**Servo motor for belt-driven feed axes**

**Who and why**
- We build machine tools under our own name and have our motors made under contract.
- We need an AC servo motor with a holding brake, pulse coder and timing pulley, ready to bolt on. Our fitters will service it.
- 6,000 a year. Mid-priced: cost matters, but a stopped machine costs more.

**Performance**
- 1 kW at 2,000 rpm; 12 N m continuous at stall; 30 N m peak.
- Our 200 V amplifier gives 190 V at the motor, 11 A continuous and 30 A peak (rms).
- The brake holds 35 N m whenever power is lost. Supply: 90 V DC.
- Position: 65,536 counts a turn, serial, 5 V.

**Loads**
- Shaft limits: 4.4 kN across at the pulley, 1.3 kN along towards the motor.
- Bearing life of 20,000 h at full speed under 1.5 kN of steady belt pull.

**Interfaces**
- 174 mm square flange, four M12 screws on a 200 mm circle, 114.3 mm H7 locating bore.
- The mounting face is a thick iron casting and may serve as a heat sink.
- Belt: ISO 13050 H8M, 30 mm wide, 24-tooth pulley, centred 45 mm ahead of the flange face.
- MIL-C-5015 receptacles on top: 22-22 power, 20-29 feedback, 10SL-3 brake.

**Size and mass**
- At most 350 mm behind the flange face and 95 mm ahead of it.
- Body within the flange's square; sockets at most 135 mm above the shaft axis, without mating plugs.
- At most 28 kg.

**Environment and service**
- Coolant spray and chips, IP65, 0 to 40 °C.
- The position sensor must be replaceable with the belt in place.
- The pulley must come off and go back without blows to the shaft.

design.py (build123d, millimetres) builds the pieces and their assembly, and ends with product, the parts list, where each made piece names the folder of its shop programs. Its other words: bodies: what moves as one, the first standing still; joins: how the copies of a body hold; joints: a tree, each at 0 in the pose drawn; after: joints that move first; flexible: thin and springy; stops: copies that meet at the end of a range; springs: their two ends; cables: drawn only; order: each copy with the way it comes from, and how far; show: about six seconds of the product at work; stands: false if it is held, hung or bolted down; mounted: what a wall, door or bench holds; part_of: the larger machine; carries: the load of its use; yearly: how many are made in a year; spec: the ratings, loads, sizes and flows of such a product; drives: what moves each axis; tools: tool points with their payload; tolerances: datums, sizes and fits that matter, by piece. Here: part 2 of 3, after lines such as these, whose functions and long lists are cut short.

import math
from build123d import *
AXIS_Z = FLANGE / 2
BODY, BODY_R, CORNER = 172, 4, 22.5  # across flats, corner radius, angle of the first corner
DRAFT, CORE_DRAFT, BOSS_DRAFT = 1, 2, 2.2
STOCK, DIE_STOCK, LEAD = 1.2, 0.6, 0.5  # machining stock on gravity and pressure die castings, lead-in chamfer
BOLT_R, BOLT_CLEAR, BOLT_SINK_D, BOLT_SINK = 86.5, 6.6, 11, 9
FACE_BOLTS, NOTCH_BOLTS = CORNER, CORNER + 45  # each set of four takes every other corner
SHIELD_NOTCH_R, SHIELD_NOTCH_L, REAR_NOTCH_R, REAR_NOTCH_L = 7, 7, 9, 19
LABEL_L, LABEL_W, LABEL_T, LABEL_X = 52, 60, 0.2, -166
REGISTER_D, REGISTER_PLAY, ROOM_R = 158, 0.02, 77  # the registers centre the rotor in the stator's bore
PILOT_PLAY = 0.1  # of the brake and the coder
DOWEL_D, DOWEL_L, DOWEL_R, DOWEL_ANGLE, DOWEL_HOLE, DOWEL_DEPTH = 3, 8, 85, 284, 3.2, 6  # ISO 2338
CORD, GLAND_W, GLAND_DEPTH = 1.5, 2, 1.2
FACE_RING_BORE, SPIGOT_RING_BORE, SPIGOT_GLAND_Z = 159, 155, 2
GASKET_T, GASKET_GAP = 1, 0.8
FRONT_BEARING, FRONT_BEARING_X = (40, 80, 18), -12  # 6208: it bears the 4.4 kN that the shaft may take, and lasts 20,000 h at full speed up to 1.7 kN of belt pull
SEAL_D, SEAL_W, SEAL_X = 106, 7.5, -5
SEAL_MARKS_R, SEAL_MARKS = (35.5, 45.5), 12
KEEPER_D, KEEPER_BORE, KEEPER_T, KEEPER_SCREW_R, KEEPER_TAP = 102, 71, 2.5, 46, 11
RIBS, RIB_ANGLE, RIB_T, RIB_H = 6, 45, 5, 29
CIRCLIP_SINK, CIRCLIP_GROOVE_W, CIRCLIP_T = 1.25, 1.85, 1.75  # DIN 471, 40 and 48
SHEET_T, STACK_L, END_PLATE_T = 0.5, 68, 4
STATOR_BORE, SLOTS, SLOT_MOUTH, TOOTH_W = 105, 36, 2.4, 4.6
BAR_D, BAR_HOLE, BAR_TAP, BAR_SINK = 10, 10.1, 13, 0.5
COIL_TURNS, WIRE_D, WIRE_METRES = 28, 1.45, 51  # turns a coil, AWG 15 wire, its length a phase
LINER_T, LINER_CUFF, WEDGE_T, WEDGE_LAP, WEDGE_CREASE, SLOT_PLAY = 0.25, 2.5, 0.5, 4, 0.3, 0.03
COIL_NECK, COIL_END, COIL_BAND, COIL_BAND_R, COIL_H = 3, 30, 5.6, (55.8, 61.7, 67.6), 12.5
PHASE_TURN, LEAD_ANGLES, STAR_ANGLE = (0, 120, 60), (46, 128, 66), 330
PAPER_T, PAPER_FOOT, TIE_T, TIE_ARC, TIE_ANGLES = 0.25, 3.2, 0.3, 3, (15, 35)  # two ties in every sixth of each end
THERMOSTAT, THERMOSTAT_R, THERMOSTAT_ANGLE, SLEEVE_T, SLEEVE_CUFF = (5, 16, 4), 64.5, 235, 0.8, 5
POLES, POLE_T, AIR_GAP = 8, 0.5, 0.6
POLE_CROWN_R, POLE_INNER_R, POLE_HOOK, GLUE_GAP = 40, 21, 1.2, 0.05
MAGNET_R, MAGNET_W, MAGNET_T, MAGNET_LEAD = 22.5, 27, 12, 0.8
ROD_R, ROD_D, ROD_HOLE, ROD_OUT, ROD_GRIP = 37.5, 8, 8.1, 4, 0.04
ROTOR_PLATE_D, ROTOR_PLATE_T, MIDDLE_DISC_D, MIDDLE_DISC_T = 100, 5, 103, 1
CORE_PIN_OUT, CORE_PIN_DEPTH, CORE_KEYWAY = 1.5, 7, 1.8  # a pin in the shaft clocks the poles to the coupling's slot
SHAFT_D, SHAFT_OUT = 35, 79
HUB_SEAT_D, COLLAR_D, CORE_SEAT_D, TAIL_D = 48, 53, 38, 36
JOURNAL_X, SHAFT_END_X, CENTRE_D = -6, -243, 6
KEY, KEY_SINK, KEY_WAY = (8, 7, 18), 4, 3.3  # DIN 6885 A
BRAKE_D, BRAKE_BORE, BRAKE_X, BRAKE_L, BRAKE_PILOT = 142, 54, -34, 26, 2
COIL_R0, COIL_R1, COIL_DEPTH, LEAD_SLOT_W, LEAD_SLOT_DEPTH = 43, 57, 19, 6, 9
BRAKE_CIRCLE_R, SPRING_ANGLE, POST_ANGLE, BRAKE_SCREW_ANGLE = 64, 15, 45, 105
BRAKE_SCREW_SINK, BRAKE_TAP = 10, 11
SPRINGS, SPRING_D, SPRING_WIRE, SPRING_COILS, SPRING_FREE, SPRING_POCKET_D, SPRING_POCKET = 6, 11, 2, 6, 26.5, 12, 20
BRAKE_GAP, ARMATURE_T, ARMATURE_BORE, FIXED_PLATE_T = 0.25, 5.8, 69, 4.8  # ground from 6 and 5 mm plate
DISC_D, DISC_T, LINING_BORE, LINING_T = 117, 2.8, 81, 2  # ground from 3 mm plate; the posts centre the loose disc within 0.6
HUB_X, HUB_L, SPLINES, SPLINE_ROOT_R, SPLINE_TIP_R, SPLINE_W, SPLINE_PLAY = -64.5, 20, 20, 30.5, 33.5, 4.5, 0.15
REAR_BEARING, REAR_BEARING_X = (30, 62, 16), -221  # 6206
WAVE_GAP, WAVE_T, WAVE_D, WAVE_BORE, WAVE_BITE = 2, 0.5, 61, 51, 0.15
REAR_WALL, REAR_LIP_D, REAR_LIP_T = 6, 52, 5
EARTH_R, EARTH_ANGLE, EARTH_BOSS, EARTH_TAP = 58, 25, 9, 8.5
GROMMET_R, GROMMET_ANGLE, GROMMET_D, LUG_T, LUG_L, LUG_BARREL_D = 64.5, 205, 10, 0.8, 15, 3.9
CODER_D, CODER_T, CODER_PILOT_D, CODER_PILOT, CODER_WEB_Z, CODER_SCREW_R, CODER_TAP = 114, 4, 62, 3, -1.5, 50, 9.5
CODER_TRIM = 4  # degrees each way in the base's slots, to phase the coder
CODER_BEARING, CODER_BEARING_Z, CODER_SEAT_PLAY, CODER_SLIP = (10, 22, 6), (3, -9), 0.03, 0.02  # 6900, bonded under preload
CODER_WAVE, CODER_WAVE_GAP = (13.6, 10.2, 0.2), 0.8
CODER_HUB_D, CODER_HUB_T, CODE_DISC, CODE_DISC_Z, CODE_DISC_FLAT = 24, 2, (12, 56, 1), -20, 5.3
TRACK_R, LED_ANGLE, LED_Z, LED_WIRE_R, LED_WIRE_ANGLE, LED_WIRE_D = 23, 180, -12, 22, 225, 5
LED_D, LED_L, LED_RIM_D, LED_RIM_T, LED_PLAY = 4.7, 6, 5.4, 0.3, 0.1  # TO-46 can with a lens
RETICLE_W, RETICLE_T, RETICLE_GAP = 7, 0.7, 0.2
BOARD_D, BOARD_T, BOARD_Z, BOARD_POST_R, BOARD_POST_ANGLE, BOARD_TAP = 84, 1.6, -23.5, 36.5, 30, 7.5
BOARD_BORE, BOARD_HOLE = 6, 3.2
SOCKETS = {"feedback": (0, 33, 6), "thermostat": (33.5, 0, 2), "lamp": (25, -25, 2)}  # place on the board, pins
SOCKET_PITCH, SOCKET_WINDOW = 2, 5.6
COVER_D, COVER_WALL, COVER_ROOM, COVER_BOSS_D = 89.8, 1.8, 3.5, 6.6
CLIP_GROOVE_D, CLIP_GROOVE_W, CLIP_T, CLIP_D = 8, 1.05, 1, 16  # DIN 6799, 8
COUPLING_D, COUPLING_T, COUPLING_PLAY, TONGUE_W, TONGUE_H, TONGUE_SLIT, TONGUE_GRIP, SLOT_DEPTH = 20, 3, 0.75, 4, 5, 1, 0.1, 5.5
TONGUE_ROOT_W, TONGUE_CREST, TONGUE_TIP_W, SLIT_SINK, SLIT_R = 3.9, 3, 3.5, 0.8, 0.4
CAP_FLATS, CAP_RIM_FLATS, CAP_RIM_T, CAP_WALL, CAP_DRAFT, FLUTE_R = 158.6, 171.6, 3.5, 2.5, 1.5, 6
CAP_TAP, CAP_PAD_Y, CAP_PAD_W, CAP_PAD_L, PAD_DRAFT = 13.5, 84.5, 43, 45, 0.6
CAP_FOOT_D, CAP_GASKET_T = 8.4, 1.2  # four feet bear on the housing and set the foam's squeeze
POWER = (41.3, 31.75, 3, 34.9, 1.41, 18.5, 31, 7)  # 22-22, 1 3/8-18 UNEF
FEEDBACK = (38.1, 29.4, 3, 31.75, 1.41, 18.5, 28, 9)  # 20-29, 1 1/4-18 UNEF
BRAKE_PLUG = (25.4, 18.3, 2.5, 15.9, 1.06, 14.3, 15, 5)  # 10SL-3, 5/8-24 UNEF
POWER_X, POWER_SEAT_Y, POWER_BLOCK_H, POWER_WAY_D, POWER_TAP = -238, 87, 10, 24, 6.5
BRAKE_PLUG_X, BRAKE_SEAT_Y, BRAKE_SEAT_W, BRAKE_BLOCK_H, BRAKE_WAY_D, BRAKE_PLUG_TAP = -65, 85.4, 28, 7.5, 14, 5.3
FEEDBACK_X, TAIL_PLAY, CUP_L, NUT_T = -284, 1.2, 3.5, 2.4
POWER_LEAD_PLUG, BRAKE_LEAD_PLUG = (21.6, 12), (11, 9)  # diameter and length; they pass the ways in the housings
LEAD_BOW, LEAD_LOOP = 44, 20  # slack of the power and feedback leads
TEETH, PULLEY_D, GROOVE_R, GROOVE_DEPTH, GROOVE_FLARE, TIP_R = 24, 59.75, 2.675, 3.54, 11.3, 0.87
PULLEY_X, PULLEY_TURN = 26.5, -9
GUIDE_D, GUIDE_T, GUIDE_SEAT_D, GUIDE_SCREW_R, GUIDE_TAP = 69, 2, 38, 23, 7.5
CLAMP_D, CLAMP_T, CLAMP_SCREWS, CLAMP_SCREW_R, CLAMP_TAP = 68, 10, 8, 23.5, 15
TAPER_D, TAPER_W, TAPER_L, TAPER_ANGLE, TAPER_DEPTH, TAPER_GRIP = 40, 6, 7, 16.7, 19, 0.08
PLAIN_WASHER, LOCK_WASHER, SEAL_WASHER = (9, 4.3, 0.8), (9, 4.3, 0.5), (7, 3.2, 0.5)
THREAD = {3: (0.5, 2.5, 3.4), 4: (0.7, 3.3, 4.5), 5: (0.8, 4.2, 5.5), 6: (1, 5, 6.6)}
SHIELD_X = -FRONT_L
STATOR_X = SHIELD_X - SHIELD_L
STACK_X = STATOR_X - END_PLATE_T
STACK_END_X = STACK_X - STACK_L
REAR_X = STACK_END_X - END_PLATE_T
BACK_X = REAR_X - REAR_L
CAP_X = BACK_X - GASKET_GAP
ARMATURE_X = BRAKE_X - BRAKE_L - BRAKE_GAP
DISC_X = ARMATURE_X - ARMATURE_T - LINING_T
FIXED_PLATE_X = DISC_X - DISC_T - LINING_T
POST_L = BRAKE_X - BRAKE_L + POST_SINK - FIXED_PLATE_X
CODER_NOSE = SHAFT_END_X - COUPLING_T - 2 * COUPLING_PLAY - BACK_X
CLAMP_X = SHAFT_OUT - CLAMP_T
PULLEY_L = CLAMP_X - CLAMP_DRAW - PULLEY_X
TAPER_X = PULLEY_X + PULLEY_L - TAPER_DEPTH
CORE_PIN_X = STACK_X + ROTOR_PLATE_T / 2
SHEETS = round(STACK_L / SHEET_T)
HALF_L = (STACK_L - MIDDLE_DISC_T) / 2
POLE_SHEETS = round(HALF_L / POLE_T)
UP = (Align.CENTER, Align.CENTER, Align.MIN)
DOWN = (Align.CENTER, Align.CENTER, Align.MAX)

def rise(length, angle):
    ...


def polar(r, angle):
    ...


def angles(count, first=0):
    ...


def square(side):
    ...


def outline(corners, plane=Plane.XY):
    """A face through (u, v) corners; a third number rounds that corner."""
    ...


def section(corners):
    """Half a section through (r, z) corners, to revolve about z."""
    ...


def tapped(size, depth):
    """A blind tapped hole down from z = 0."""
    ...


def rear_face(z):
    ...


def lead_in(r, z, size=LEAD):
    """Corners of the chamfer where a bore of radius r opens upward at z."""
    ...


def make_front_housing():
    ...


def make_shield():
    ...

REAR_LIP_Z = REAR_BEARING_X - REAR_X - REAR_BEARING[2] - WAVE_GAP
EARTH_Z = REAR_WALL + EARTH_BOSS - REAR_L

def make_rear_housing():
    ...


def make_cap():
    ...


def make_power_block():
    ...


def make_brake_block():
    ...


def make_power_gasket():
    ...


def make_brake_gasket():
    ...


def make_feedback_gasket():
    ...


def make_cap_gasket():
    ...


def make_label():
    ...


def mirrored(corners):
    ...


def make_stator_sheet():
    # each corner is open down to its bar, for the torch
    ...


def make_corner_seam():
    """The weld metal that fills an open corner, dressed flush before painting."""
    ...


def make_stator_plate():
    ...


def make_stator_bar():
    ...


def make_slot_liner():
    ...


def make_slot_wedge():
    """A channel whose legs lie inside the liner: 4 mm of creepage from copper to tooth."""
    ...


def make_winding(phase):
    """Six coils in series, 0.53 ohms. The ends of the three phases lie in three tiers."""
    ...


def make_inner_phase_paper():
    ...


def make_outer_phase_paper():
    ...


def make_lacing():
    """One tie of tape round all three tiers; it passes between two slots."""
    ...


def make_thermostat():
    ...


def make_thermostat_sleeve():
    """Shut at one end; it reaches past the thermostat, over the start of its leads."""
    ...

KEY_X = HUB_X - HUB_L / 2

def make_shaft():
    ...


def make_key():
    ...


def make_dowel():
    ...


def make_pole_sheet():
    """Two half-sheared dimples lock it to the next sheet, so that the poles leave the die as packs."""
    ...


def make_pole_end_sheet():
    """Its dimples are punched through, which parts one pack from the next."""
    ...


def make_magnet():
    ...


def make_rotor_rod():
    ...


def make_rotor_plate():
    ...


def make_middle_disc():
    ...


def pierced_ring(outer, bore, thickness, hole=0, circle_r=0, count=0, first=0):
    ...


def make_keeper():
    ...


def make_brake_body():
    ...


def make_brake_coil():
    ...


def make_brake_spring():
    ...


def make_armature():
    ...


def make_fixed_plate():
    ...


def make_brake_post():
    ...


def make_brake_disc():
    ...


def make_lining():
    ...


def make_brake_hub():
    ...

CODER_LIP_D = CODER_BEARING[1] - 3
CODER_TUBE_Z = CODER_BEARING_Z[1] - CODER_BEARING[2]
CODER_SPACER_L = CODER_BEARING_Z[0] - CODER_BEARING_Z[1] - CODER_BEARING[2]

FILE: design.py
CODER_FRONT = [(CODER_PILOT_D / 2 - LEAD, CODER_PILOT), ((CODER_PILOT_D - PILOT_PLAY) / 2, CODER_PILOT - LEAD), ((CODER_PILOT_D - PILOT_PLAY) / 2, 0), (CODER_D / 2 + 1, 0)]
CODER_SEAT_R = (CODER_BEARING[1] + CODER_SEAT_PLAY) / 2
CLIP_Z = CODER_BEARING_Z[0] + CODER_WAVE_GAP
CLIP_GROOVE_Z = (CLIP_Z + CLIP_T - CLIP_GROOVE_W, CLIP_Z + CLIP_T)
RETICLE_Z = CODE_DISC_Z + RETICLE_GAP + RETICLE_T
CODER_BORE = [*lead_in(CODER_SEAT_R, CODER_PILOT), (CODER_SEAT_R, CODER_TUBE_Z), (CODER_LIP_D / 2, CODER_TUBE_Z), (CODER_LIP_D / 2, CODER_TUBE_Z - 2)]


def coder_casting():
    seat, lip, top, end = CODER_BEARING[1] / 2 - DIE_STOCK, CODER_LIP_D / 2 - DIE_STOCK, CODER_PILOT + DIE_STOCK, CODER_TUBE_Z - 1.5
    with BuildPart() as part:
        revolve(section([(seat + 0.3, top), (CODER_PILOT_D / 2 + DIE_STOCK, top), (CODER_PILOT_D / 2 + DIE_STOCK + 0.2, DIE_STOCK), (CODER_D / 2, DIE_STOCK), (CODER_D / 2 - 0.3, -CODER_T, 1),
                         (CODER_PILOT_D / 2 - 2, -CODER_T), (CODER_PILOT_D / 2 - 3, CODER_WEB_Z, 1), (seat + 4.8, CODER_WEB_Z, 1.5), (seat + 4, end, 1), (lip - 0.2, end),
                         (lip, CODER_TUBE_Z + DIE_STOCK), (seat - 0.5, CODER_TUBE_Z + DIE_STOCK)]), Axis.Z)
        with Locations((0, 0, -1)):
            with PolarLocations(BOARD_POST_R, 3, BOARD_POST_ANGLE):
                Cone(3.4, 4.3, DIE_STOCK - BOARD_Z - 1, align=DOWN)
            with Locations(polar(TRACK_R, LED_ANGLE)):
                Cone(5, 5.7, DIE_STOCK - RETICLE_Z - 1, align=DOWN)
        with Locations((*polar(TRACK_R, LED_ANGLE), top)):
            Cone(LED_D / 2 - 0.8, LED_D / 2 - 0.1, top + DIE_STOCK - RETICLE_Z, align=DOWN, mode=Mode.SUBTRACT)
    return part.part


def make_coder_spacer():
    return pierced_ring(CODER_BEARING[1] - 0.1, CODER_LIP_D, CODER_SPACER_L)


def make_coder_base():
    with BuildPart() as part:
        add(coder_casting())
        revolve(section([(0, 5), (0, CODER_TUBE_Z - 2), *CODER_BORE[::-1], *CODER_FRONT, (CODER_D / 2 + 1, 5)]), Axis.Z, mode=Mode.SUBTRACT)
        with BuildSketch():
            for a in angles(4):
                SlotArc(Edge.make_circle(CODER_SCREW_R, start_angle=a - CODER_TRIM, end_angle=a + CODER_TRIM), THREAD[4][2])
        extrude(amount=-CODER_T, mode=Mode.SUBTRACT)
        with Locations(rear_face(BOARD_Z)), PolarLocations(BOARD_POST_R, 3, -BOARD_POST_ANGLE):
            Cylinder(5, 2, align=UP, mode=Mode.SUBTRACT)
            add(tapped(3, BOARD_TAP), mode=Mode.SUBTRACT)
        with Locations((*polar(TRACK_R, LED_ANGLE), CODER_PILOT)):
            CounterBoreHole((LED_D + LED_PLAY) / 2, (LED_RIM_D + LED_PLAY) / 2, CODER_PILOT - LED_Z, 30)
        with Locations((*polar(TRACK_R, LED_ANGLE), RETICLE_Z)):
            Cylinder(6, 2, align=DOWN, mode=Mode.SUBTRACT)
        with Locations(polar(LED_WIRE_R, LED_WIRE_ANGLE)):
            Hole(LED_WIRE_D / 2)
    return part.part


def coder_shaft_profile():
    r, hub, top = (CODER_BEARING[0] - CODER_SLIP) / 2, CODE_DISC_Z + CODER_HUB_T, CODE_DISC_Z - CODE_DISC[2]
    pilot = CODE_DISC[0] / 2 - GLUE_GAP
    return [(r - 0.3, CODER_NOSE), (r, CODER_NOSE - 0.3), (r, CODER_TUBE_Z), (r + 1.5, CODER_TUBE_Z), (r + 1.5, hub), (CODER_HUB_D / 2, hub),
            (CODER_HUB_D / 2, CODE_DISC_Z), (pilot, CODE_DISC_Z), (pilot, top)]


def make_coder_shaft():
    r, (z0, z1) = CLIP_GROOVE_D / 2, CLIP_GROOVE_Z
    with BuildPart() as part:
        revolve(section([(0, CODER_NOSE), *coder_shaft_profile(), (0, CODE_DISC_Z - CODE_DISC[2])]), Axis.Z)
        revolve(section([(r, z0), (r + 2, z0), (r + 2, z1), (r, z1)]), Axis.Z, mode=Mode.SUBTRACT)
        with Locations((0, 0, CODER_NOSE)):
            Box(TONGUE_W, CODER_HUB_D, SLOT_DEPTH, align=DOWN, mode=Mode.SUBTRACT)
        # a flat clocks the disc's index and pole tracks to the slot
        with Locations((0, CODE_DISC_FLAT - GLUE_GAP, CODE_DISC_Z)):
            Box(CODE_DISC[0], 2, CODE_DISC[2], align=(Align.CENTER, Align.MIN, Align.MAX), mode=Mode.SUBTRACT)
    return part.part


def make_code_disc():
    with BuildPart() as part:
        with BuildSketch():
            Circle(CODE_DISC[1] / 2)
            Circle(CODE_DISC[0] / 2, mode=Mode.SUBTRACT)
            with Locations((0, CODE_DISC_FLAT)):
                Rectangle(CODE_DISC[0], 2, align=(Align.CENTER, Align.MIN))
        extrude(amount=CODE_DISC[2])
    return part.part


def make_reticle():
    """A fixed grating with the disc's pitch: its windows, a quarter of a line apart, shutter the beam into sine and cosine."""
    with BuildPart() as part:
        Box(RETICLE_W, RETICLE_W, RETICLE_T, align=DOWN)
    return part.part


COVER_H = COVER_WALL + COVER_ROOM + BOARD_T - BOARD_Z - CODER_T


def make_coder_cover():
    """It stands on the base; its bosses clamp the board, and two windows take the plugs."""
    roof = COVER_H - COVER_WALL
    with BuildPart() as part:
        revolve(section([(0, COVER_H), (COVER_D / 2 - rise(COVER_H, DRAFT), COVER_H, 0.8 + COVER_WALL), (COVER_D / 2, 0), (COVER_D / 2 - COVER_WALL, 0),
                         (COVER_D / 2 - COVER_WALL - rise(roof, DRAFT), roof, 0.8), (0, roof)]), Axis.Z)
        with Locations((0, 0, roof)), PolarLocations(BOARD_POST_R, 3, BOARD_POST_ANGLE):
            Cone(COVER_BOSS_D / 2 - 0.1, COVER_BOSS_D / 2, COVER_ROOM, align=DOWN)
        with Locations((0, 0, COVER_H)), PolarLocations(BOARD_POST_R, 3, BOARD_POST_ANGLE):
            Cone(THREAD[3][2] / 2 + 0.1, THREAD[3][2] / 2, COVER_WALL + COVER_ROOM, align=DOWN, mode=Mode.SUBTRACT)
        with BuildSketch(Plane.XY.offset(roof)):
            for x, y, pins in (SOCKETS["feedback"], SOCKETS["thermostat"]):
                with Locations((x, y)):
                    RectangleRounded(SOCKET_PITCH * (pins - 1) + SOCKET_WINDOW, SOCKET_WINDOW, 0.5)
        extrude(amount=COVER_WALL, taper=DRAFT, mode=Mode.SUBTRACT)
    return part.part


def make_coder_board():
    return pierced_ring(BOARD_D, BOARD_BORE, BOARD_T, BOARD_HOLE, BOARD_POST_R, 3, BOARD_POST_ANGLE)


def make_coupling():
    """Oldham coupling: two crossed tongues, split so that they spring into their slots. Each bears on a crest, clear of the slot's mouth."""
    tongue = mirrored([(0, TONGUE_ROOT_W / 2), (TONGUE_CREST, (TONGUE_W + TONGUE_GRIP) / 2), (TONGUE_H, TONGUE_TIP_W / 2)])
    slit = mirrored([(-SLIT_SINK, TONGUE_SLIT / 2, SLIT_R), (TONGUE_H, TONGUE_SLIT / 2 + rise(SLIT_SINK + TONGUE_H, CORE_DRAFT))])
    with BuildPart() as part:
        Cylinder(COUPLING_D / 2, COUPLING_T)
        for way, turn, length in ((1, 0, COUPLING_D - 2), (-1, 90, CODER_BEARING[0])):
            across = Plane((0, 0, way * COUPLING_T / 2), x_dir=(0, 0, way), z_dir=polar(1, turn))
            extrude(outline(tongue, across), amount=length / 2, both=True)
            extrude(outline(slit, across), amount=length / 2, both=True, mode=Mode.SUBTRACT)
    return part.part


# Pulley

PULLEY_BORE = [*lead_in(TAPER_D / 2, PULLEY_L, 0.3), (TAPER_D / 2, PULLEY_L - TAPER_DEPTH), (SHAFT_D / 2 + 0.015, PULLEY_L - TAPER_DEPTH)]
GUIDE_SEAT = [(GUIDE_SEAT_D / 2 - 0.3, -GUIDE_T), (GUIDE_SEAT_D / 2, 0.3 - GUIDE_T), (GUIDE_SEAT_D / 2, 0), (GUIDE_D / 2, 0)]


def pulley_teeth():
    """Each groove is a round root between two flaring flanks."""
    apex = PULLEY_D / 2 - GROOVE_DEPTH + GROOVE_R - GROOVE_R / math.sin(math.radians(GROOVE_FLARE))
    mouth = PULLEY_D / 2 + 1
    with BuildSketch() as sketch:
        Circle(PULLEY_D / 2)
        with PolarLocations(0, TEETH, 180 / TEETH):
            add(outline([(apex, 0, GROOVE_R), *mirrored([(mouth, rise(mouth - apex, GROOVE_FLARE))])]), mode=Mode.SUBTRACT)
        fillet([v for v in sketch.vertices() if abs(math.hypot(v.X, v.Y) - PULLEY_D / 2) < 0.01 and abs(v.Y) > 0.01], TIP_R)
    return sketch.face()


def make_pulley():
    with BuildPart() as part:
        extrude(pulley_teeth(), amount=PULLEY_L)
        revolve(section([(0, -GUIDE_T), *GUIDE_SEAT[:-1], (0, 0)]), Axis.Z)
        revolve(section([*PULLEY_BORE, (PULLEY_BORE[-1][0], -GUIDE_T), (0, -GUIDE_T), (0, PULLEY_L)]), Axis.Z, mode=Mode.SUBTRACT)
        with Locations((0, 0, PULLEY_L)), PolarLocations(CLAMP_SCREW_R, CLAMP_SCREWS):
            add(tapped(4, CLAMP_TAP), mode=Mode.SUBTRACT)
        with Locations(rear_face(0)), PolarLocations(GUIDE_SCREW_R, 4):
            add(tapped(3, GUIDE_TAP), mode=Mode.SUBTRACT)
    return part.part


GUIDE_BEVEL = [(PULLEY_D / 2 + 0.5, GUIDE_T), (GUIDE_D / 2, GUIDE_T - 0.6)]


def guide_blank():
    return pierced_ring(GUIDE_D, GUIDE_SEAT_D + 0.1, GUIDE_T, THREAD[3][2], GUIDE_SCREW_R, 4)


def make_guide_flange():
    with BuildPart() as part:
        add(guide_blank())
        revolve(section([*GUIDE_BEVEL, (GUIDE_D / 2, GUIDE_T)]), Axis.Z, mode=Mode.SUBTRACT)
    return part.part


CLAMP_NOSE = CLAMP_X - TAPER_X - 2 * TAPER_L
CLAMP_BORE = SHAFT_D + 0.2
CLAMP_PROFILE = [(TAPER_D / 2 - 0.35, -CLAMP_NOSE), (TAPER_D / 2 - 0.05, 0.3 - CLAMP_NOSE), (TAPER_D / 2 - 0.05, 0), (CLAMP_D / 2 - LEAD, 0), (CLAMP_D / 2, LEAD),
                 (CLAMP_D / 2, CLAMP_T - 0.8), (CLAMP_D / 2 - 0.8, CLAMP_T)]
JACK_ANGLE = -180 / CLAMP_SCREWS


def make_pulley_cap():
    with BuildPart() as part:
        revolve(section([(CLAMP_BORE / 2, -CLAMP_NOSE), *CLAMP_PROFILE, (CLAMP_BORE / 2, CLAMP_T)]), Axis.Z)
        with PolarLocations(CLAMP_SCREW_R, CLAMP_SCREWS):
            Hole(THREAD[4][2] / 2)
        # two M4 holes to jack the cap off
        with PolarLocations(CLAMP_SCREW_R, 2, JACK_ANGLE):
            Hole(4 / 2)
    return part.part


def make_taper_ring(outer):
    """Half of a locking element; the outer ring stands on z = 0 and the inner is driven into it."""
    middle, slope = (SHAFT_D + TAPER_D) / 4, rise(1, TAPER_ANGLE)
    z0, z1, r = (0, TAPER_W, (TAPER_D + TAPER_GRIP) / 2) if outer else (TAPER_L - TAPER_W, TAPER_L, (SHAFT_D - TAPER_GRIP) / 2)
    with BuildPart() as part:
        revolve(section([(r, z0), (r, z1), (middle + slope * (z1 - TAPER_L / 2), z1), (middle + slope * (z0 - TAPER_L / 2), z0)]), Axis.Z)
    return part.part


# Bought parts

def make_bearing_ring(size, outer):
    """The outer ring carries the seals and the row of balls, which runs in the inner ring's groove."""
    bore, outside, width = size
    r0, r1, race = bore / 2, outside / 2, (bore + 0.32 * (outside - bore)) / 2
    ball, land, play = 0.15 * (outside - bore), r1 - 0.14 * (outside - bore), 0.04 * outer
    groove = [(race + play, width / 2 - 0.8 * ball), (race + play - 0.6 * ball, width / 2, 0.9 * ball), (race + play, width / 2 + 0.8 * ball)]
    if outer:
        corners = [(race + play, width - 0.4), (land, width - 0.4), (land, width), (r1 - 0.3, width), (r1, width - 0.3), (r1, 0.3), (r1 - 0.3, 0), (land, 0), (land, 0.4), (race + play, 0.4)]
    else:
        corners = [(race, width), (r0 + 0.3, width), (r0, width - 0.3), (r0, 0.3), (r0 + 0.3, 0), (race, 0)]
    with BuildPart() as part:
        revolve(section(corners + groove), Axis.Z)
    return part.part


def make_oil_seal():
    lip, rim = SHAFT_D / 2 - 0.2, SEAL_D / 2 + 0.1
    with BuildPart() as part:
        revolve(section([(lip, 2.5), (lip + 1.2, 4.5), (lip + 0.6, SEAL_W), (lip + 3.2, SEAL_W, 0.5), (lip + 3.6, SEAL_W - 1.6), (lip + 7.5, SEAL_W - 1.6, 1.5), (lip + 9.5, SEAL_W, 1.5),
                         (rim, SEAL_W, 0.6), (rim, 0), (rim - 2.5, 0), (rim - 2.5, SEAL_W - 2.5), (lip + 10, SEAL_W - 2.5), (lip + 8, SEAL_W - 3.6), (lip + 3.5, SEAL_W - 3.6), (lip + 3, 1), (lip + 1, 1)]), Axis.Z)
        for r in SEAL_MARKS_R:
            with Locations((0, 0, SEAL_W)), PolarLocations(r, SEAL_MARKS):
                Box(4, 1.2, 1, mode=Mode.SUBTRACT)
    return part.part


def make_o_ring(bore):
    with BuildPart() as part:
        Torus((bore + CORD) / 2, CORD / 2)
    return part.part


def make_wave_washer(outer, bore, thickness, gap, bite):
    # drawn as fitted
    height, steps = gap + 2 * bite - thickness, 16
    wave = [outer * 0.55 * (2 * k / steps - 1) for k in range(steps + 1)]
    wave = [(x, height / 2 * (1 - math.cos(math.pi * x / (outer * 0.47))) - bite) for x in wave]
    with BuildPart() as part:
        with BuildSketch(Plane.XZ):
            with BuildLine():
                under, over = Spline(*wave), Spline(*[(x, z + thickness) for x, z in wave])
                Line(under @ 0, over @ 0)
                Line(under @ 1, over @ 1)
            make_face()
        extrude(amount=outer, both=True)
        Cylinder(outer / 2, 10, mode=Mode.INTERSECT)
        Hole(bore / 2)
    return part.part


def make_circlip(shaft):
    r = shaft / 2 - CIRCLIP_SINK
    with BuildPart() as part:
        with BuildSketch():
            with Locations((0, -1)):
                Circle(r + 3.4)
            with Locations((-4, r + 2.6), (4, r + 2.6)):
                Circle(3)
                Circle(1.25, mode=Mode.SUBTRACT)
            Circle(r, mode=Mode.SUBTRACT)
            with Locations((0, r)):
                Rectangle(2.5, 14, mode=Mode.SUBTRACT)
        extrude(amount=CIRCLIP_T)
    return part.part


def make_e_clip():
    with BuildPart() as part:
        with BuildSketch():
            Circle(CLIP_D / 2)
            Circle(CLIP_GROOVE_D / 2, mode=Mode.SUBTRACT)
            Rectangle(CLIP_D, 0.82 * CLIP_GROOVE_D, align=(Align.MIN, Align.CENTER), mode=Mode.SUBTRACT)
        extrude(amount=CLIP_T)
    return part.part


def make_receptacle(plug, pins, pin_d, peg=None):
    side, spacing, flange, thread, pitch, barrel, tail_d, tail = plug
    r, top = thread / 2, flange + barrel
    ridges = [c for k in range(int((barrel - 4) / pitch)) for c in ((r, flange + 2 + k * pitch), (r - pitch * 0.45, flange + 2 + (k + 0.45) * pitch), (r, flange + 2 + (k + 0.9) * pitch))]
    with BuildPart() as part:
        with BuildSketch():
            RectangleRounded(side, side, 3)
            with Locations(*square(spacing)):
                Circle(1.6, mode=Mode.SUBTRACT)
        extrude(amount=flange)
        revolve(section([(0, -tail), (tail_d / 2, -tail), (tail_d / 2, 0), (r, 0), *ridges, (r, top - 0.7), (r - 0.7, top), (r - 2, top), (r - 2, flange + 3), (0, flange + 3)]), Axis.Z)
        with Locations((0, r - 2, flange)):
            Box(1.6, 2, barrel - 1, align=UP)
        with Locations(*[(x, y, -tail - CUP_L) for x, y in pins]):
            Cylinder(pin_d / 2, tail + CUP_L + top - 4, align=UP)
        if peg:
            with Locations((*peg, -tail)):
                Cylinder(pin_d / 3, CUP_L, align=DOWN)
    return part.part


def make_lead_plug(size, pins, pin_d, peg):
    """It is pushed on the posts behind a receptacle, whose peg lets it on one way only."""
    with BuildPart() as part:
        Cylinder(size[0] / 2, size[1], align=DOWN)
        chamfer(part.edges().filter_by(GeomType.CIRCLE), LEAD)
        with Locations(*pins):
            Hole(pin_d / 2, CUP_L + 1)
        with Locations(peg):
            Hole(pin_d / 3 + 0.1, CUP_L + 1)
    return part.part


POWER_PINS, BRAKE_PINS = square(11), [polar(2.8, a) for a in angles(3, 60)]
POWER_CONTACTS, BRAKE_CONTACTS = (POWER_PINS, 3.6, (7.5, 0)), (BRAKE_PINS, 1.6, (3.8, 0))  # pins, their diameter, peg
FEEDBACK_PINS = [*[polar(10, a) for a in angles(11, 106)], *[polar(5.2, a) for a in angles(5)], (0, 0)]


def make_cap_screw(d, length):
    head, key = {4: (7, 3), 5: (8.5, 4), 6: (10, 5)}[d]
    with BuildPart() as part:
        revolve(section([(0, -length), (0.4 * d, -length), (d / 2, 0.1 * d - length), (d / 2, 0), (head / 2, 0), (head / 2, 0.9 * d), (head / 2 - 0.1 * d, d), (0, d)]), Axis.Z)
        with BuildSketch(Plane.XY.offset(d)):
            RegularPolygon(key / 2, 6, major_radius=False)
        extrude(amount=-0.55 * d, mode=Mode.SUBTRACT)
    return part.part


def make_button_screw(d, length):
    head, height, key = {3: (5.7, 1.65, 2), 4: (7.6, 2.2, 2.5)}[d]
    with BuildPart() as part:
        revolve(section([(0, -length), (0.4 * d, -length), (d / 2, 0.1 * d - length), (d / 2, 0), (head / 2, 0), (head / 2, 0.15 * height), (head / 3, 0.85 * height, d / 2), (head / 5, height), (0, height)]), Axis.Z)
        with BuildSketch(Plane.XY.offset(height)):
            RegularPolygon(key / 2, 6, major_radius=False)
        extrude(amount=-0.6 * height, mode=Mode.SUBTRACT)
    return part.part


def make_pan_screw(d, length):
    head, height = {3: (5.6, 2.4), 4: (8, 3.1)}[d]
    with BuildPart() as part:
        revolve(section([(0, -length), (0.4 * d, -length), (d / 2, 0.1 * d - length), (d / 2, 0), (head / 2, 0), (head / 2, height, 0.55 * height), (0, height)]), Axis.Z)
        with BuildSketch(Plane.XY.offset(height)):
            Rectangle(d, 0.22 * d)
            Rectangle(0.22 * d, d)
        extrude(amount=-0.55 * height, mode=Mode.SUBTRACT)
    return part.part


def make_nut():
    with BuildPart() as part:
        with BuildSketch():
            RegularPolygon(5.5 / 2, 6, major_radius=False)
            Circle(3 / 2, mode=Mode.SUBTRACT)
        extrude(amount=NUT_T)
    return part.part


def make_earth_lug():
    with BuildPart() as part:
        with BuildSketch():
            Circle(4.2)
            Rectangle(LUG_L, 4, align=(Align.MIN, Align.CENTER))
            Circle(2.15, mode=Mode.SUBTRACT)
        extrude(amount=LUG_T)
        with BuildSketch(Plane((LUG_L, 0, 2), x_dir=(0, 1, 0), z_dir=(-1, 0, 0))):
            Circle(LUG_BARREL_D / 2)
        extrude(amount=7)
    return part.part


def make_grommet(hole, bore, wall):
    r = hole / 2 + 0.15
    with BuildPart() as part:
        revolve(section([(bore / 2, -1.5), (r + 1.5, -1.5), (r + 1.5, 0), (r, 0), (r, wall), (r - 0.6, wall + 1), (bore / 2, wall + 1)]), Axis.Z)
    return part.part


def make_led():
    with BuildPart() as part:
        revolve(section([(0, -LED_RIM_T), (LED_RIM_D / 2, -LED_RIM_T), (LED_RIM_D / 2, 0), (LED_D / 2, 0), (LED_D / 2, LED_L - 1.8), (2, LED_L - 1.8), (2, LED_L, 1.7), (0, LED_L)]), Axis.Z)
        with Locations((0, -1.25), (0, 1.25)):
            Cylinder(0.25, 4, align=DOWN)
    return part.part


def at(x, angle=0, r=0, back=False):
    """A place at station x, r off the axis; the piece's z points along +x, or back along -x."""
    return Location((x, 0, AXIS_Z)) * Location(Plane.YZ) * Rot(0, 0, angle) * Pos(r, 0) * Rot(0, 180 * back, 0)


def on_top(x, height, y=0):
    return Location((x, y, AXIS_Z + height))


SQUEEZE = (GASKET_T - GASKET_GAP) / 2
POWER_Y = POWER_SEAT_Y + POWER_BLOCK_H + 2 * GASKET_GAP
BRAKE_PLUG_Y = BRAKE_SEAT_Y + BRAKE_BLOCK_H + 2 * GASKET_GAP
FEEDBACK_Y = CAP_PAD_Y + GASKET_GAP
COIL_END_X = STACK_END_X - COIL_END
COIL_ENDS = ((STACK_X, False), (STACK_END_X, True))
TIES = [a for first in TIE_ANGLES for a in angles(6, first)]
PACKS = [(x - POLE_T, a) for x in (STACK_X, STACK_END_X + HALF_L) for a in angles(POLES)]
BOARD_X = BACK_X + BOARD_Z - BOARD_T

if __name__ == "__main__":
    stator_sheet, stator_plate, stator_bar, liner, wedge = make_stator_sheet(), make_stator_plate(), make_stator_bar(), make_slot_liner(), make_slot_wedge()
    pole_sheet, magnet, rod, rotor_plate = make_pole_sheet(), make_magnet(), make_rotor_rod(), make_rotor_plate()
    seam, dowel, pole_end_sheet, lacing = make_corner_seam(), make_dowel(), make_pole_end_sheet(), make_lacing()
    inner_paper, outer_paper = make_inner_phase_paper(), make_outer_phase_paper()
    spring, post, lining = make_brake_spring(), make_brake_post(), make_lining()
    power_gasket, brake_gasket, face_ring = make_power_gasket(), make_brake_gasket(), make_o_ring(FACE_RING_BORE)
    coder_inner, coder_outer = make_bearing_ring(CODER_BEARING, False), make_bearing_ring(CODER_BEARING, True)
    taper_outer, taper_inner = make_taper_ring(True), make_taper_ring(False)
    front_bolt, shield_bolt, rear_bolt, post_screw = make_cap_screw(6, 120), make_cap_screw(6, 40), make_cap_screw(6, 55), make_cap_screw(6, 35)
    brake_screw, clamp_screw, cap_screw, coder_screw = make_cap_screw(5, 25), make_cap_screw(4, 25), make_cap_screw(4, 16), make_cap_screw(4, 12)
    keeper_screw, guide_screw, nut = make_button_screw(4, 12), make_button_screw(3, 8), make_nut()
    power_screw, brake_plug_screw, feedback_screw, board_screw = make_pan_screw(3, 20), make_pan_screw(3, 16), make_pan_screw(3, 10), make_pan_screw(3, 12)
    plain_washer, seal_washer = pierced_ring(*PLAIN_WASHER), pierced_ring(*SEAL_WASHER)
    assembly = Compound(children=[
        at(0) * make_front_housing(),  # Front housing-1
        at(SHIELD_X) * make_shield(),  # Shield-1
        at(REAR_X) * make_rear_housing(),  # Rear housing-1
        at(CAP_X) * make_cap(),  # Cap-1
        at(CAP_X - (CAP_GASKET_T - GASKET_GAP) / 2) * make_cap_gasket(),  # Cap gasket-1
        *[at(-BOLT_SINK, a, BOLT_R) * front_bolt for a in angles(4, FACE_BOLTS)],  # Front bolt

        *[at(SHIELD_X - SHIELD_NOTCH_L, a, BOLT_R) * shield_bolt for a in angles(4, NOTCH_BOLTS)],  # Shield bolt
        *[at(BACK_X + REAR_NOTCH_L, a, BOLT_R, True) * rear_bolt for a in angles(4, NOTCH_BOLTS)],  # Rear bolt
        *[at(CAP_X - CAP_RIM_T, a, BOLT_R, True) * plain_washer for a in angles(4, FACE_BOLTS)],  # Cap washer
        *[at(CAP_X - CAP_RIM_T - PLAIN_WASHER[2], a, BOLT_R, True) * cap_screw for a in angles(4, FACE_BOLTS)],  # Cap screw
        *[at(x) * face_ring for x in (STATOR_X + GLAND_DEPTH / 2, REAR_X - GLAND_DEPTH / 2)],  # Stator O-ring
        at(SHIELD_X + SPIGOT_GLAND_Z + GLAND_W / 2) * make_o_ring(REGISTER_D - GLAND_DEPTH - CORD),  # Shield O-ring-1
        on_top(LABEL_X, BODY / 2) * make_label(),  # Label-1
        at(STACK_X) * stator_plate,  # Stator plate-1
        at(STACK_END_X, back=True) * stator_plate,  # Stator plate-2
        *[at(STACK_X - SHEET_T * (k + 1)) * stator_sheet for k in range(SHEETS)],  # Stator sheet
        *[at(STATOR_X - BAR_SINK, a, BOLT_R) * stator_bar for a in angles(8, CORNER)],  # Stator bar
        *[at(STACK_X, a) * seam for a in angles(8, CORNER)],  # Corner seam
        at(STACK_X, DOWEL_ANGLE, DOWEL_R) * dowel,  # Dowel-1
        at(STACK_END_X, 180 - DOWEL_ANGLE, DOWEL_R, True) * dowel,  # Dowel-2
        *[at(STACK_END_X - LINER_CUFF, a) * liner for a in angles(SLOTS)],  # Slot liner
        *[at(STACK_END_X - LINER_CUFF, a) * wedge for a in angles(SLOTS)],  # Slot wedge
        at(STACK_X - STACK_L / 2, PHASE_TURN[0]) * make_winding(0),  # Winding U-1
        at(STACK_X - STACK_L / 2, PHASE_TURN[1]) * make_winding(1),  # Winding V-1
        at(STACK_X - STACK_L / 2, PHASE_TURN[2]) * make_winding(2),  # Winding W-1
        *[at(x, back=back) * Pos(0, 0, PAPER_FOOT) * inner_paper for x, back in COIL_ENDS],  # Inner phase paper
        *[at(x, back=back) * Pos(0, 0, PAPER_FOOT) * outer_paper for x, back in COIL_ENDS],  # Outer phase paper
        *[at(x, a) * Rot(180 * back, 0, 0) * lacing for x, back in COIL_ENDS for a in TIES],  # Lacing
        at(COIL_END_X, THERMOSTAT_ANGLE, THERMOSTAT_R, True) * make_thermostat_sleeve(),  # Thermostat sleeve-1
        at(COIL_END_X - SLEEVE_T, THERMOSTAT_ANGLE, THERMOSTAT_R, True) * make_thermostat(),  # Thermostat-1
        at(0) * make_shaft(),  # Shaft-1
        on_top(CORE_PIN_X, CORE_SEAT_D / 2 + CORE_PIN_OUT - DOWEL_L) * dowel,  # Dowel-3
        *[at(x, 90) * rotor_plate for x in (STACK_X, STACK_END_X - ROTOR_PLATE_T)],  # Rotor plate
        at(STACK_END_X + HALF_L) * make_middle_disc(),  # Middle disc-1
        *[at(STACK_X + ROTOR_PLATE_T + ROD_OUT, a, ROD_R) * rod for a in angles(POLES)],  # Rotor rod
        *[at(x, a) * pole_end_sheet for x, a in PACKS],  # Pole end sheet
        *[at(x - POLE_T * k, a) * pole_sheet for x, a in PACKS for k in range(1, POLE_SHEETS)],  # Pole sheet
        *[at(STACK_X, a, MAGNET_R + MAGNET_W / 2) * magnet for a in angles(POLES, 180 / POLES)],  # Magnet
        at(FRONT_BEARING_X - FRONT_BEARING[2]) * make_bearing_ring(FRONT_BEARING, False),  # Front bearing inner-1
        at(FRONT_BEARING_X - FRONT_BEARING[2]) * make_bearing_ring(FRONT_BEARING, True),  # Front bearing outer-1
        at(REAR_BEARING_X - REAR_BEARING[2]) * make_bearing_ring(REAR_BEARING, False),  # Rear bearing inner-1
        at(REAR_BEARING_X - REAR_BEARING[2]) * make_bearing_ring(REAR_BEARING, True),  # Rear bearing outer-1
        at(REAR_X + REAR_LIP_Z) * make_wave_washer(WAVE_D, WAVE_BORE, WAVE_T, WAVE_GAP, WAVE_BITE),  # Wave washer-1
        at(FRONT_BEARING_X) * make_circlip(FRONT_BEARING[0]),  # Circlip-1
        at(FRONT_BEARING_X) * make_keeper(),  # Keeper-1
        *[at(FRONT_BEARING_X + KEEPER_T, a, KEEPER_SCREW_R) * keeper_screw for a in angles(RIBS, RIB_ANGLE)],  # Keeper screw
        at(SEAL_X) * make_oil_seal(),  # Oil seal-1
        at(BRAKE_X) * make_brake_body(),  # Brake body-1
        at(BRAKE_X - BRAKE_L + 1) * make_brake_coil(),  # Brake coil-1
        *[at(BRAKE_X - BRAKE_L + BRAKE_SCREW_SINK, a, BRAKE_CIRCLE_R, True) * brake_screw for a in angles(3, BRAKE_SCREW_ANGLE)],  # Brake screw
        *[at(ARMATURE_X, a, BRAKE_CIRCLE_R) * spring for a in angles(SPRINGS, SPRING_ANGLE)],  # Brake spring
        *[at(FIXED_PLATE_X + POST_L, a, BRAKE_CIRCLE_R) * post for a in angles(3, POST_ANGLE)],  # Brake post
        at(ARMATURE_X - ARMATURE_T) * make_armature(),  # Armature-1
        at(DISC_X - DISC_T) * make_brake_disc(),  # Brake disc-1
        *[at(x) * lining for x in (DISC_X, FIXED_PLATE_X)],  # Lining
        at(FIXED_PLATE_X - FIXED_PLATE_T) * make_fixed_plate(),  # Fixed plate-1
        *[at(FIXED_PLATE_X - FIXED_PLATE_T, a, BRAKE_CIRCLE_R, True) * post_screw for a in angles(3, POST_ANGLE)],  # Post screw
        at(HUB_X) * make_brake_hub(),  # Brake hub-1
        at(HUB_X, 180) * make_circlip(HUB_SEAT_D),  # Hub circlip-1
        on_top(KEY_X, HUB_SEAT_D / 2 - KEY_SINK) * make_key(),  # Key-1
        at(SHAFT_END_X - COUPLING_PLAY - COUPLING_T / 2) * make_coupling(),  # Coupling-1
        at(BACK_X) * make_coder_base(),  # Coder base-1
        at(BACK_X) * make_coder_shaft(),  # Coder shaft-1
        *[at(BACK_X + z - CODER_BEARING[2]) * coder_inner for z in CODER_BEARING_Z],  # Coder bearing inner
        *[at(BACK_X + z - CODER_BEARING[2]) * coder_outer for z in CODER_BEARING_Z],  # Coder bearing outer
        at(BACK_X + CODER_BEARING_Z[1]) * make_coder_spacer(),  # Coder spacer-1
        at(BACK_X + CODER_BEARING_Z[0]) * make_wave_washer(*CODER_WAVE, CODER_WAVE_GAP, WAVE_BITE / 2),  # Coder wave washer-1
        at(BACK_X + CLIP_Z) * make_e_clip(),  # Coder clip-1
        at(BACK_X + CODE_DISC_Z, back=True) * make_code_disc(),  # Code disc-1
        at(BACK_X + LED_Z, LED_ANGLE, TRACK_R, True) * make_led(),  # Coder LED-1
        at(BACK_X + RETICLE_Z, LED_ANGLE, TRACK_R) * make_reticle(),  # Reticle-1
        at(BACK_X + BOARD_Z, back=True) * make_coder_board(),  # Coder board-1
        at(BACK_X - CODER_T, back=True) * make_coder_cover(),  # Coder cover-1
        *[at(BACK_X - CODER_T - COVER_H, a, BOARD_POST_R, True) * board_screw for a in angles(3, BOARD_POST_ANGLE)],  # Board screw
        *[at(BACK_X - CODER_T, a, CODER_SCREW_R, True) * plain_washer for a in angles(4)],  # Coder washer
        *[at(BACK_X - CODER_T - PLAIN_WASHER[2], a, CODER_SCREW_R, True) * coder_screw for a in angles(4)],  # Coder screw
        at(BACK_X, GROMMET_ANGLE, GROMMET_R) * make_grommet(GROMMET_D, 4, REAR_WALL),  # Grommet-1
        at(BACK_X + CODER_WEB_Z, LED_WIRE_ANGLE, LED_WIRE_R) * make_grommet(LED_WIRE_D, 2.5, CODER_PILOT - CODER_WEB_Z),  # Coder grommet-1
        at(REAR_X + EARTH_Z, EARTH_ANGLE, EARTH_R) * Rot(0, 0, 90) * make_earth_lug(),  # Earth lug-1
        at(REAR_X + EARTH_Z + LUG_T, EARTH_ANGLE, EARTH_R) * pierced_ring(*LOCK_WASHER),  # Earth washer-1
        at(REAR_X + EARTH_Z + LUG_T + LOCK_WASHER[2], EARTH_ANGLE, EARTH_R) * make_pan_screw(4, 8),  # Earth screw-1
        on_top(POWER_X, POWER_SEAT_Y + GASKET_GAP) * make_power_block(),  # Power block-1
        *[on_top(POWER_X, y - SQUEEZE) * power_gasket for y in (POWER_SEAT_Y, POWER_Y - GASKET_GAP)],  # Power gasket
        on_top(POWER_X, POWER_Y) * make_receptacle(POWER, *POWER_CONTACTS),  # Power receptacle-1
        on_top(POWER_X, POWER_Y - POWER[7]) * make_lead_plug(POWER_LEAD_PLUG, *POWER_CONTACTS),  # Power plug-1
        *[on_top(POWER_X + x, POWER_Y + POWER[2], y) * power_screw for x, y in square(POWER[1])],  # Power screw
        on_top(BRAKE_PLUG_X, BRAKE_SEAT_Y + GASKET_GAP) * make_brake_block(),  # Brake block-1
        *[on_top(BRAKE_PLUG_X, y - SQUEEZE) * brake_gasket for y in (BRAKE_SEAT_Y, BRAKE_PLUG_Y - GASKET_GAP)],  # Brake gasket
        on_top(BRAKE_PLUG_X, BRAKE_PLUG_Y) * make_receptacle(BRAKE_PLUG, *BRAKE_CONTACTS),  # Brake receptacle-1
        on_top(BRAKE_PLUG_X, BRAKE_PLUG_Y - BRAKE_PLUG[7]) * make_lead_plug(BRAKE_LEAD_PLUG, *BRAKE_CONTACTS),  # Brake plug-1
        *[on_top(BRAKE_PLUG_X + x, BRAKE_PLUG_Y + BRAKE_PLUG[2], y) * brake_plug_screw for x, y in square(BRAKE_PLUG[1])],  # Brake receptacle screw
        on_top(FEEDBACK_X, CAP_PAD_Y - SQUEEZE) * make_feedback_gasket(),  # Feedback gasket-1
        on_top(FEEDBACK_X, FEEDBACK_Y) * make_receptacle(FEEDBACK, FEEDBACK_PINS, 1.6),  # Feedback receptacle-1
        *[on_top(FEEDBACK_X + x, FEEDBACK_Y + FEEDBACK[2], y) * seal_washer for x, y in square(FEEDBACK[1])],  # Sealing washer
        *[on_top(FEEDBACK_X + x, FEEDBACK_Y + FEEDBACK[2] + SEAL_WASHER[2], y) * feedback_screw for x, y in square(FEEDBACK[1])],  # Feedback screw
        *[on_top(FEEDBACK_X + x, CAP_PAD_Y - CAP_WALL - rise(CAP_X - FEEDBACK_X - x, PAD_DRAFT) - NUT_T, y) * nut for x, y in square(FEEDBACK[1])],  # Feedback nut
        at(PULLEY_X, PULLEY_TURN) * make_pulley(),  # Pulley-1
        at(PULLEY_X - GUIDE_T, PULLEY_TURN) * make_guide_flange(),  # Guide flange-1
        *[at(PULLEY_X - GUIDE_T, a, GUIDE_SCREW_R, True) * guide_screw for a in angles(4, PULLEY_TURN)],  # Guide screw
        *[at(TAPER_X + TAPER_L * k) * taper_outer for k in range(2)],  # Taper ring outer
        *[at(TAPER_X + TAPER_L * k) * taper_inner for k in range(2)],  # Taper ring inner
        at(CLAMP_X, PULLEY_TURN) * make_pulley_cap(),  # Pulley cap-1
        *[at(SHAFT_OUT, a, CLAMP_SCREW_R) * clamp_screw for a in angles(CLAMP_SCREWS, PULLEY_TURN)],  # Pulley screw
    ])


def copies(name, count):
    return [f"{name}-{k + 1}" for k in range(count)]


def made(name, material, finish, **more):
    return {name: {"folder": name.lower().replace(" ", "_"), "material": material, "finish": finish, **more}}


def put(names, way=None, travel=0, **more):
    names = [names] if isinstance(names, str) else names
    return {"put": names, **({"from": way, "travel": travel} if way else {}), **more}


def spot(x, angle, r):
    y, z = polar(r, angle)
    return [x, y, AXIS_Z + z]


def cable(d, colour, *way):
    """A lead through (point, direction) pairs, all on the frame."""
    return {"d": d, "finish": f"{colour} plastic", "through": [["frame", list(point), list(heading)] for point, heading in way]}


FRONT, REAR, ABOVE, BELOW = [1, 0, 0], [-1, 0, 0], [0, 0, 1], [0, 0, -1]
BLACK = "#1b1c1e paint"
POLE_COPIES, POLE_ENDS = copies("Pole sheet", len(PACKS) * (POLE_SHEETS - 1)), copies("Pole end sheet", len(PACKS))
PACK_SHEETS = [[end, *POLE_COPIES[k * (POLE_SHEETS - 1):(k + 1) * (POLE_SHEETS - 1)]] for k, end in enumerate(POLE_ENDS)]
PACK_RINGS = {"front packs": PACK_SHEETS[:POLES], "rear packs": PACK_SHEETS[POLES:]}
WINDINGS = ["Winding U-1", "Winding V-1", "Winding W-1"]


def terminal(x, height, pin):
    """Where a lead meets a plug or a solder cup."""
    return [x + pin[0], pin[1], AXIS_Z + height]


def power_terminal(pin):
    return terminal(POWER_X, POWER_Y - POWER[7] - POWER_LEAD_PLUG[1], POWER_PINS[pin])


def socket(name, pin):
    """A pin of one of the board's sockets; they stand in a row."""
    x, y, count = SOCKETS[name]
    return [BOARD_X, -x + SOCKET_PITCH * (pin - (count - 1) / 2), AXIS_Z + y]


def shifted(point, x=0, y=0, z=0):
    return [point[0] + x, point[1] + y, point[2] + z]


def phase_lead(phase, pin, colour):
    """It hangs in a bow, so that its plug comes out of the housing far enough to be pushed on the receptacle."""
    start, end = power_terminal(pin), spot(COIL_END_X, LEAD_ANGLES[phase], COIL_BAND_R[phase] + COIL_BAND / 2)
    bow = [(start[0] + COIL_END_X) / 2 - 6, (start[1] + end[1]) / 2, AXIS_Z + LEAD_BOW]
    return cable(2.6, colour, (start, BELOW), (shifted(start, z=-19), BELOW), (bow, [0, math.copysign(1, end[1]), 0]), (end, FRONT))


def star_lead(phase, angle):
    """Joins the far end of phase U or W to that of V."""
    start, end = (spot(COIL_END_X, a, COIL_BAND_R[k] + COIL_BAND / 2) for k, a in ((phase, angle), (1, STAR_ANGLE)))
    span = Vector(end) - Vector(start)
    crest = Vector(start) + span / 2 - Vector(span.length / 2, 0, 0)
    return cable(2.1, "grey", (start, REAR), (crest, span.normalized()), (end, FRONT))


def earth_lead():
    start, (y, z) = power_terminal(1), polar(LUG_L, EARTH_ANGLE + 90)
    lug = shifted(spot(REAR_X + EARTH_Z + 2, EARTH_ANGLE, EARTH_R), 0, y, z)
    return cable(2.6, "green", (start, BELOW), (shifted(start, z=-19), BELOW), (shifted(start, 0, 13, -33), [0, 1, 0]), (shifted(lug, 0, -12, 11), [0, 1, 0]),
                 (lug, [0, *polar(1, EARTH_ANGLE - 90)]))


def brake_lead(pin, side):
    """Its slack lies in a loop between the brake and the housing."""
    start, r = terminal(BRAKE_PLUG_X, BRAKE_PLUG_Y - BRAKE_PLUG[7] - BRAKE_LEAD_PLUG[1], BRAKE_PINS[pin]), ROOM_R - 2
    coil = [BRAKE_X - BRAKE_L + 5, side * 1.2, AXIS_Z + COIL_R1 - 0.2]
    out, back = [0, side, 0], [0, -side, 0]
    loop = [(spot(x, 90 - side * a, r), heading) for x, a, heading in ((start[0], 7, out), (start[0], 15, out), ((start[0] + coil[0]) / 2, 18.3, FRONT), (coil[0], 15, back), (coil[0], 5, back))]
    return cable(1, "yellow", (start, BELOW), *loop, (shifted(coil, z=13), BELOW), (coil, BELOW))


def thermostat_lead(k):
    """Double-insulated; it runs on the side away from the phase leads."""
    along, side = polar(1, THERMOSTAT_ANGLE - 90), 1.8 * k - 0.9
    start = shifted(spot(COIL_END_X - SLEEVE_T - THERMOSTAT[2] / 2, THERMOSTAT_ANGLE, THERMOSTAT_R + side), 0, *(v * THERMOSTAT[1] / 2 for v in along))
    mouth = shifted(start, 0, *(v * (SLEEVE_CUFF + 1) for v in along))
    wall, end = spot(BACK_X + 12, GROMMET_ANGLE, GROMMET_R + side), socket("thermostat", 1 - k)
    return cable(1.6, "white", (start, [0, *along]), (mouth, [0, *along]), (wall, REAR), (shifted(wall, -44), REAR), (shifted(end, -8), FRONT), (end, FRONT))


def lamp_lead(k):
    """Its socket is on the disc's side of the board, under the cover."""
    start, end = shifted(spot(BACK_X + LED_Z + 4, LED_ANGLE, TRACK_R), z=1.6 * k - 0.8), shifted(socket("lamp", k), BOARD_T)
    hole = spot(BACK_X + CODER_PILOT, LED_WIRE_ANGLE, LED_WIRE_R + k - 0.5)
    return cable(0.8, ("red", "black")[k], (start, FRONT), (shifted(start, 12), FRONT), (shifted(hole, 1.5), REAR), (shifted(hole, -6.5), REAR), (shifted(end, 7), REAR), (end, REAR))


def feedback_lead(k):
    """A loop behind the coder lets the cap come off far enough to pull the plug."""
    start, end = socket("feedback", 5 - k), terminal(FEEDBACK_X, FEEDBACK_Y - FEEDBACK[7] - CUP_L, FEEDBACK_PINS[5 - k])
    x, r = BOARD_X - 16, LEAD_LOOP - start[1]
    return cable(1.2, ("red", "black", "blue", "white", "orange", "grey")[k], (start, REAR), (shifted(start, -8), REAR), (shifted(start, -16, z=-8), BELOW),
                 ([x, start[1], AXIS_Z], BELOW), ([x, LEAD_LOOP, AXIS_Z - r], [0, 1, 0]), ([x, LEAD_LOOP + r, AXIS_Z], ABOVE), ([x, LEAD_LOOP + r, AXIS_Z + 25], ABOVE),
                 (shifted(end, z=-4), ABOVE), (end, ABOVE))


product = {
    "name": "AC servo motor with brake and timing pulley",
    "yearly": 6000,
    "pieces": {
        **made("Front housing", "aluminium A356", BLACK),
        **made("Shield", "aluminium A356", BLACK),
        **made("Rear housing", "aluminium A356", BLACK),
        **made("Power block", "aluminium A380", BLACK),
        **made("Brake block", "aluminium A380", BLACK),
        **made("Cap", "PBT-GF30 V0", "#e0303a plastic"),
        **made("Cap gasket", "foam", "black rubber"),
        **made("Power gasket", "rubber NBR", "black rubber"),
        **made("Brake gasket", "rubber NBR", "black rubber"),
        **made("Feedback gasket", "rubber NBR", "black rubber"),
        **made("Label", "PET", "#e6d21e plastic"),
        **made("Stator sheet", "electrical steel M400-50A", BLACK),
        **made("Stator plate", "mild steel S235", BLACK),
        **made("Stator bar", "mild steel S235", "steel"),
        **made("Slot liner", "PET", "#efe9d2 plastic"),
        **made("Inner phase paper", "PET", "#efe9d2 plastic"),
        **made("Outer phase paper", "PET", "#efe9d2 plastic"),
        **made("Slot wedge", "PET", "#efe9d2 plastic"),
        **made("Shaft", "steel C45", "steel"),
        **made("Pole sheet", "electrical steel M400-50A", "steel"),
        **made("Pole end sheet", "electrical steel M400-50A", "steel"),
        **made("Rotor plate", "stainless steel 304", "stainless steel"),
        **made("Middle disc", "stainless steel 304", "stainless steel"),
        **made("Rotor rod", "cold-heading steel C10C", "steel"),
        **made("Keeper", "mild steel S235", "zinc steel"),
        **made("Brake body", "mild steel S235", "zinc steel"),
        **made("Armature", "mild steel S235", "steel"),
        **made("Fixed plate", "mild steel S235", "steel"),
        **made("Brake post", "free-cutting steel 11SMnPb30", "steel"),
        **made("Brake spring", "spring steel", "blackened steel"),
        **made("Brake disc", "steel C45", "steel"),
        **made("Brake hub", "sintered steel", "steel"),
        **made("Coupling", "PBT-GF30 V0", "white plastic"),
        **made("Coder base", "aluminium A380", "aluminium"),
        **made("Coder shaft", "stainless steel 303", "stainless steel"),
        **made("Coder spacer", "stainless steel 303", "stainless steel"),
        **made("Coder board", "FR4", "green plastic"),
        **made("Coder cover", "PBT-GF30 V0", "black plastic"),
        **made("Pulley", "steel C45", "steel"),
        **made("Guide flange", "steel DC01", "steel"),
        **made("Pulley cap", "steel C45", "blackened steel"),
        **{f"Winding {phase}": {"bought": f"enamelled copper wire {WIRE_D} mm class F, {WIRE_METRES} m, wound as phase {phase}, 6 coils of {COIL_TURNS} turns",
                                "material": "copper", "finish": "copper", "grams": 755} for phase in "UVW"},
        "Lacing": {"bought": "braided glass lacing tape 3 x 0.3, class F", "material": "fabric", "finish": "#efe9d2 plastic", "grams": 0.2},
        "Corner seam": {"bought": "TIG filler wire ER70S-3, laid as a seam", "material": "mild steel S235", "finish": BLACK, "grams": 2.5},
        "Brake coil": {"bought": "enamelled copper wire 0.3 mm, wound and potted as brake coil 90 V 54 W", "material": "copper", "finish": "copper", "grams": 420},
        "Magnet": {"bought": f"ferrite magnet {STACK_L} x {MAGNET_W} x {MAGNET_T}, ground, ends chamfered, 0.42 T", "material": "ferrite", "finish": "#3a3a3c plastic", "grams": 108},
        "Lining": {"bought": f"friction lining {DISC_D} x {LINING_BORE} x {LINING_T}, ground to 0.02, friction 0.35", "material": "phenolic laminate", "finish": "#6b5a45 plastic", "grams": 20},
        "Thermostat": {"bought": "bimetal thermostat 140 C, normally closed, with double-insulated leads", "finish": "white plastic", "grams": 2},
        "Thermostat sleeve": {"bought": "insulating sleeve, glass braid over two layers of polyimide, class H, reinforced insulation 4 kV", "material": "fabric", "finish": "#b5532a plastic", "grams": 0.5},
        **{f"Front bearing {ring}": {"bought": "ball bearing 6208-2RS 40 x 80 x 18", "finish": "steel", "grams": grams} for ring, grams in (("inner", 125), ("outer", 245))},
        **{f"Rear bearing {ring}": {"bought": "ball bearing 6206-2RS 30 x 62 x 16", "finish": "steel", "grams": grams} for ring, grams in (("inner", 65), ("outer", 135))},
        **{f"Coder bearing {ring}": {"bought": "BEARING 6900"} for ring in ("inner", "outer")},
        **{f"Taper ring {ring}": {"bought": "taper clamping ring 35 x 40", "material": "spring steel", "finish": "steel", "grams": 7} for ring in ("inner", "outer")},
        "Wave washer": {"bought": "wave spring washer 61 x 51 x 0.5, 4.5 high when free", "material": "spring steel", "finish": "blackened steel", "flexible": True, "grams": 3},
        "Coder wave washer": {"bought": "wave spring washer 13.6 x 10.2 x 0.2, 1.3 high when free, 15 N as fitted", "material": "spring steel", "finish": "blackened steel", "flexible": True, "grams": 0.1},
        "Dowel": {"bought": f"ISO2338 {DOWEL_D}x{DOWEL_L}"},
        "Circlip": {"bought": "circlip DIN 471 40 x 1.75", "material": "spring steel", "finish": "blackened steel", "flexible": True, "grams": 6},
        "Hub circlip": {"bought": "circlip DIN 471 48 x 1.75", "material": "spring steel", "finish": "blackened steel", "flexible": True, "grams": 7},
        "Coder clip": {"bought": "DIN6799 8"},
        "Key": {"bought": "parallel key DIN 6885 A 8 x 7 x 18", "material": "steel C45", "finish": "steel", "grams": 7},
        "Oil seal": {"bought": "oil seal 35 x 106 x 7.5, NBR on a steel case, a size made for this frame", "material": "rubber NBR", "finish": "black rubber", "grams": 80},
        "Stator O-ring": {"bought": f"ORING {FACE_RING_BORE}x{CORD}", "material": "rubber FKM"},
        "Shield O-ring": {"bought": f"ORING {SPIGOT_RING_BORE}x{CORD}", "material": "rubber FKM"},
        "Grommet": {"bought": "slit push-in grommet 10 x 4", "material": "silicone", "finish": "black rubber", "grams": 1},
        "Coder grommet": {"bought": "push-in grommet 5 x 2.5", "material": "silicone", "finish": "black rubber", "grams": 0.3},
        "Code disc": {"bought": "glass code disc 56 x 12 x 1, 2048 lines, index and pole tracks, read to 65,536 counts", "material": "glass", "finish": "clear", "grams": 6},
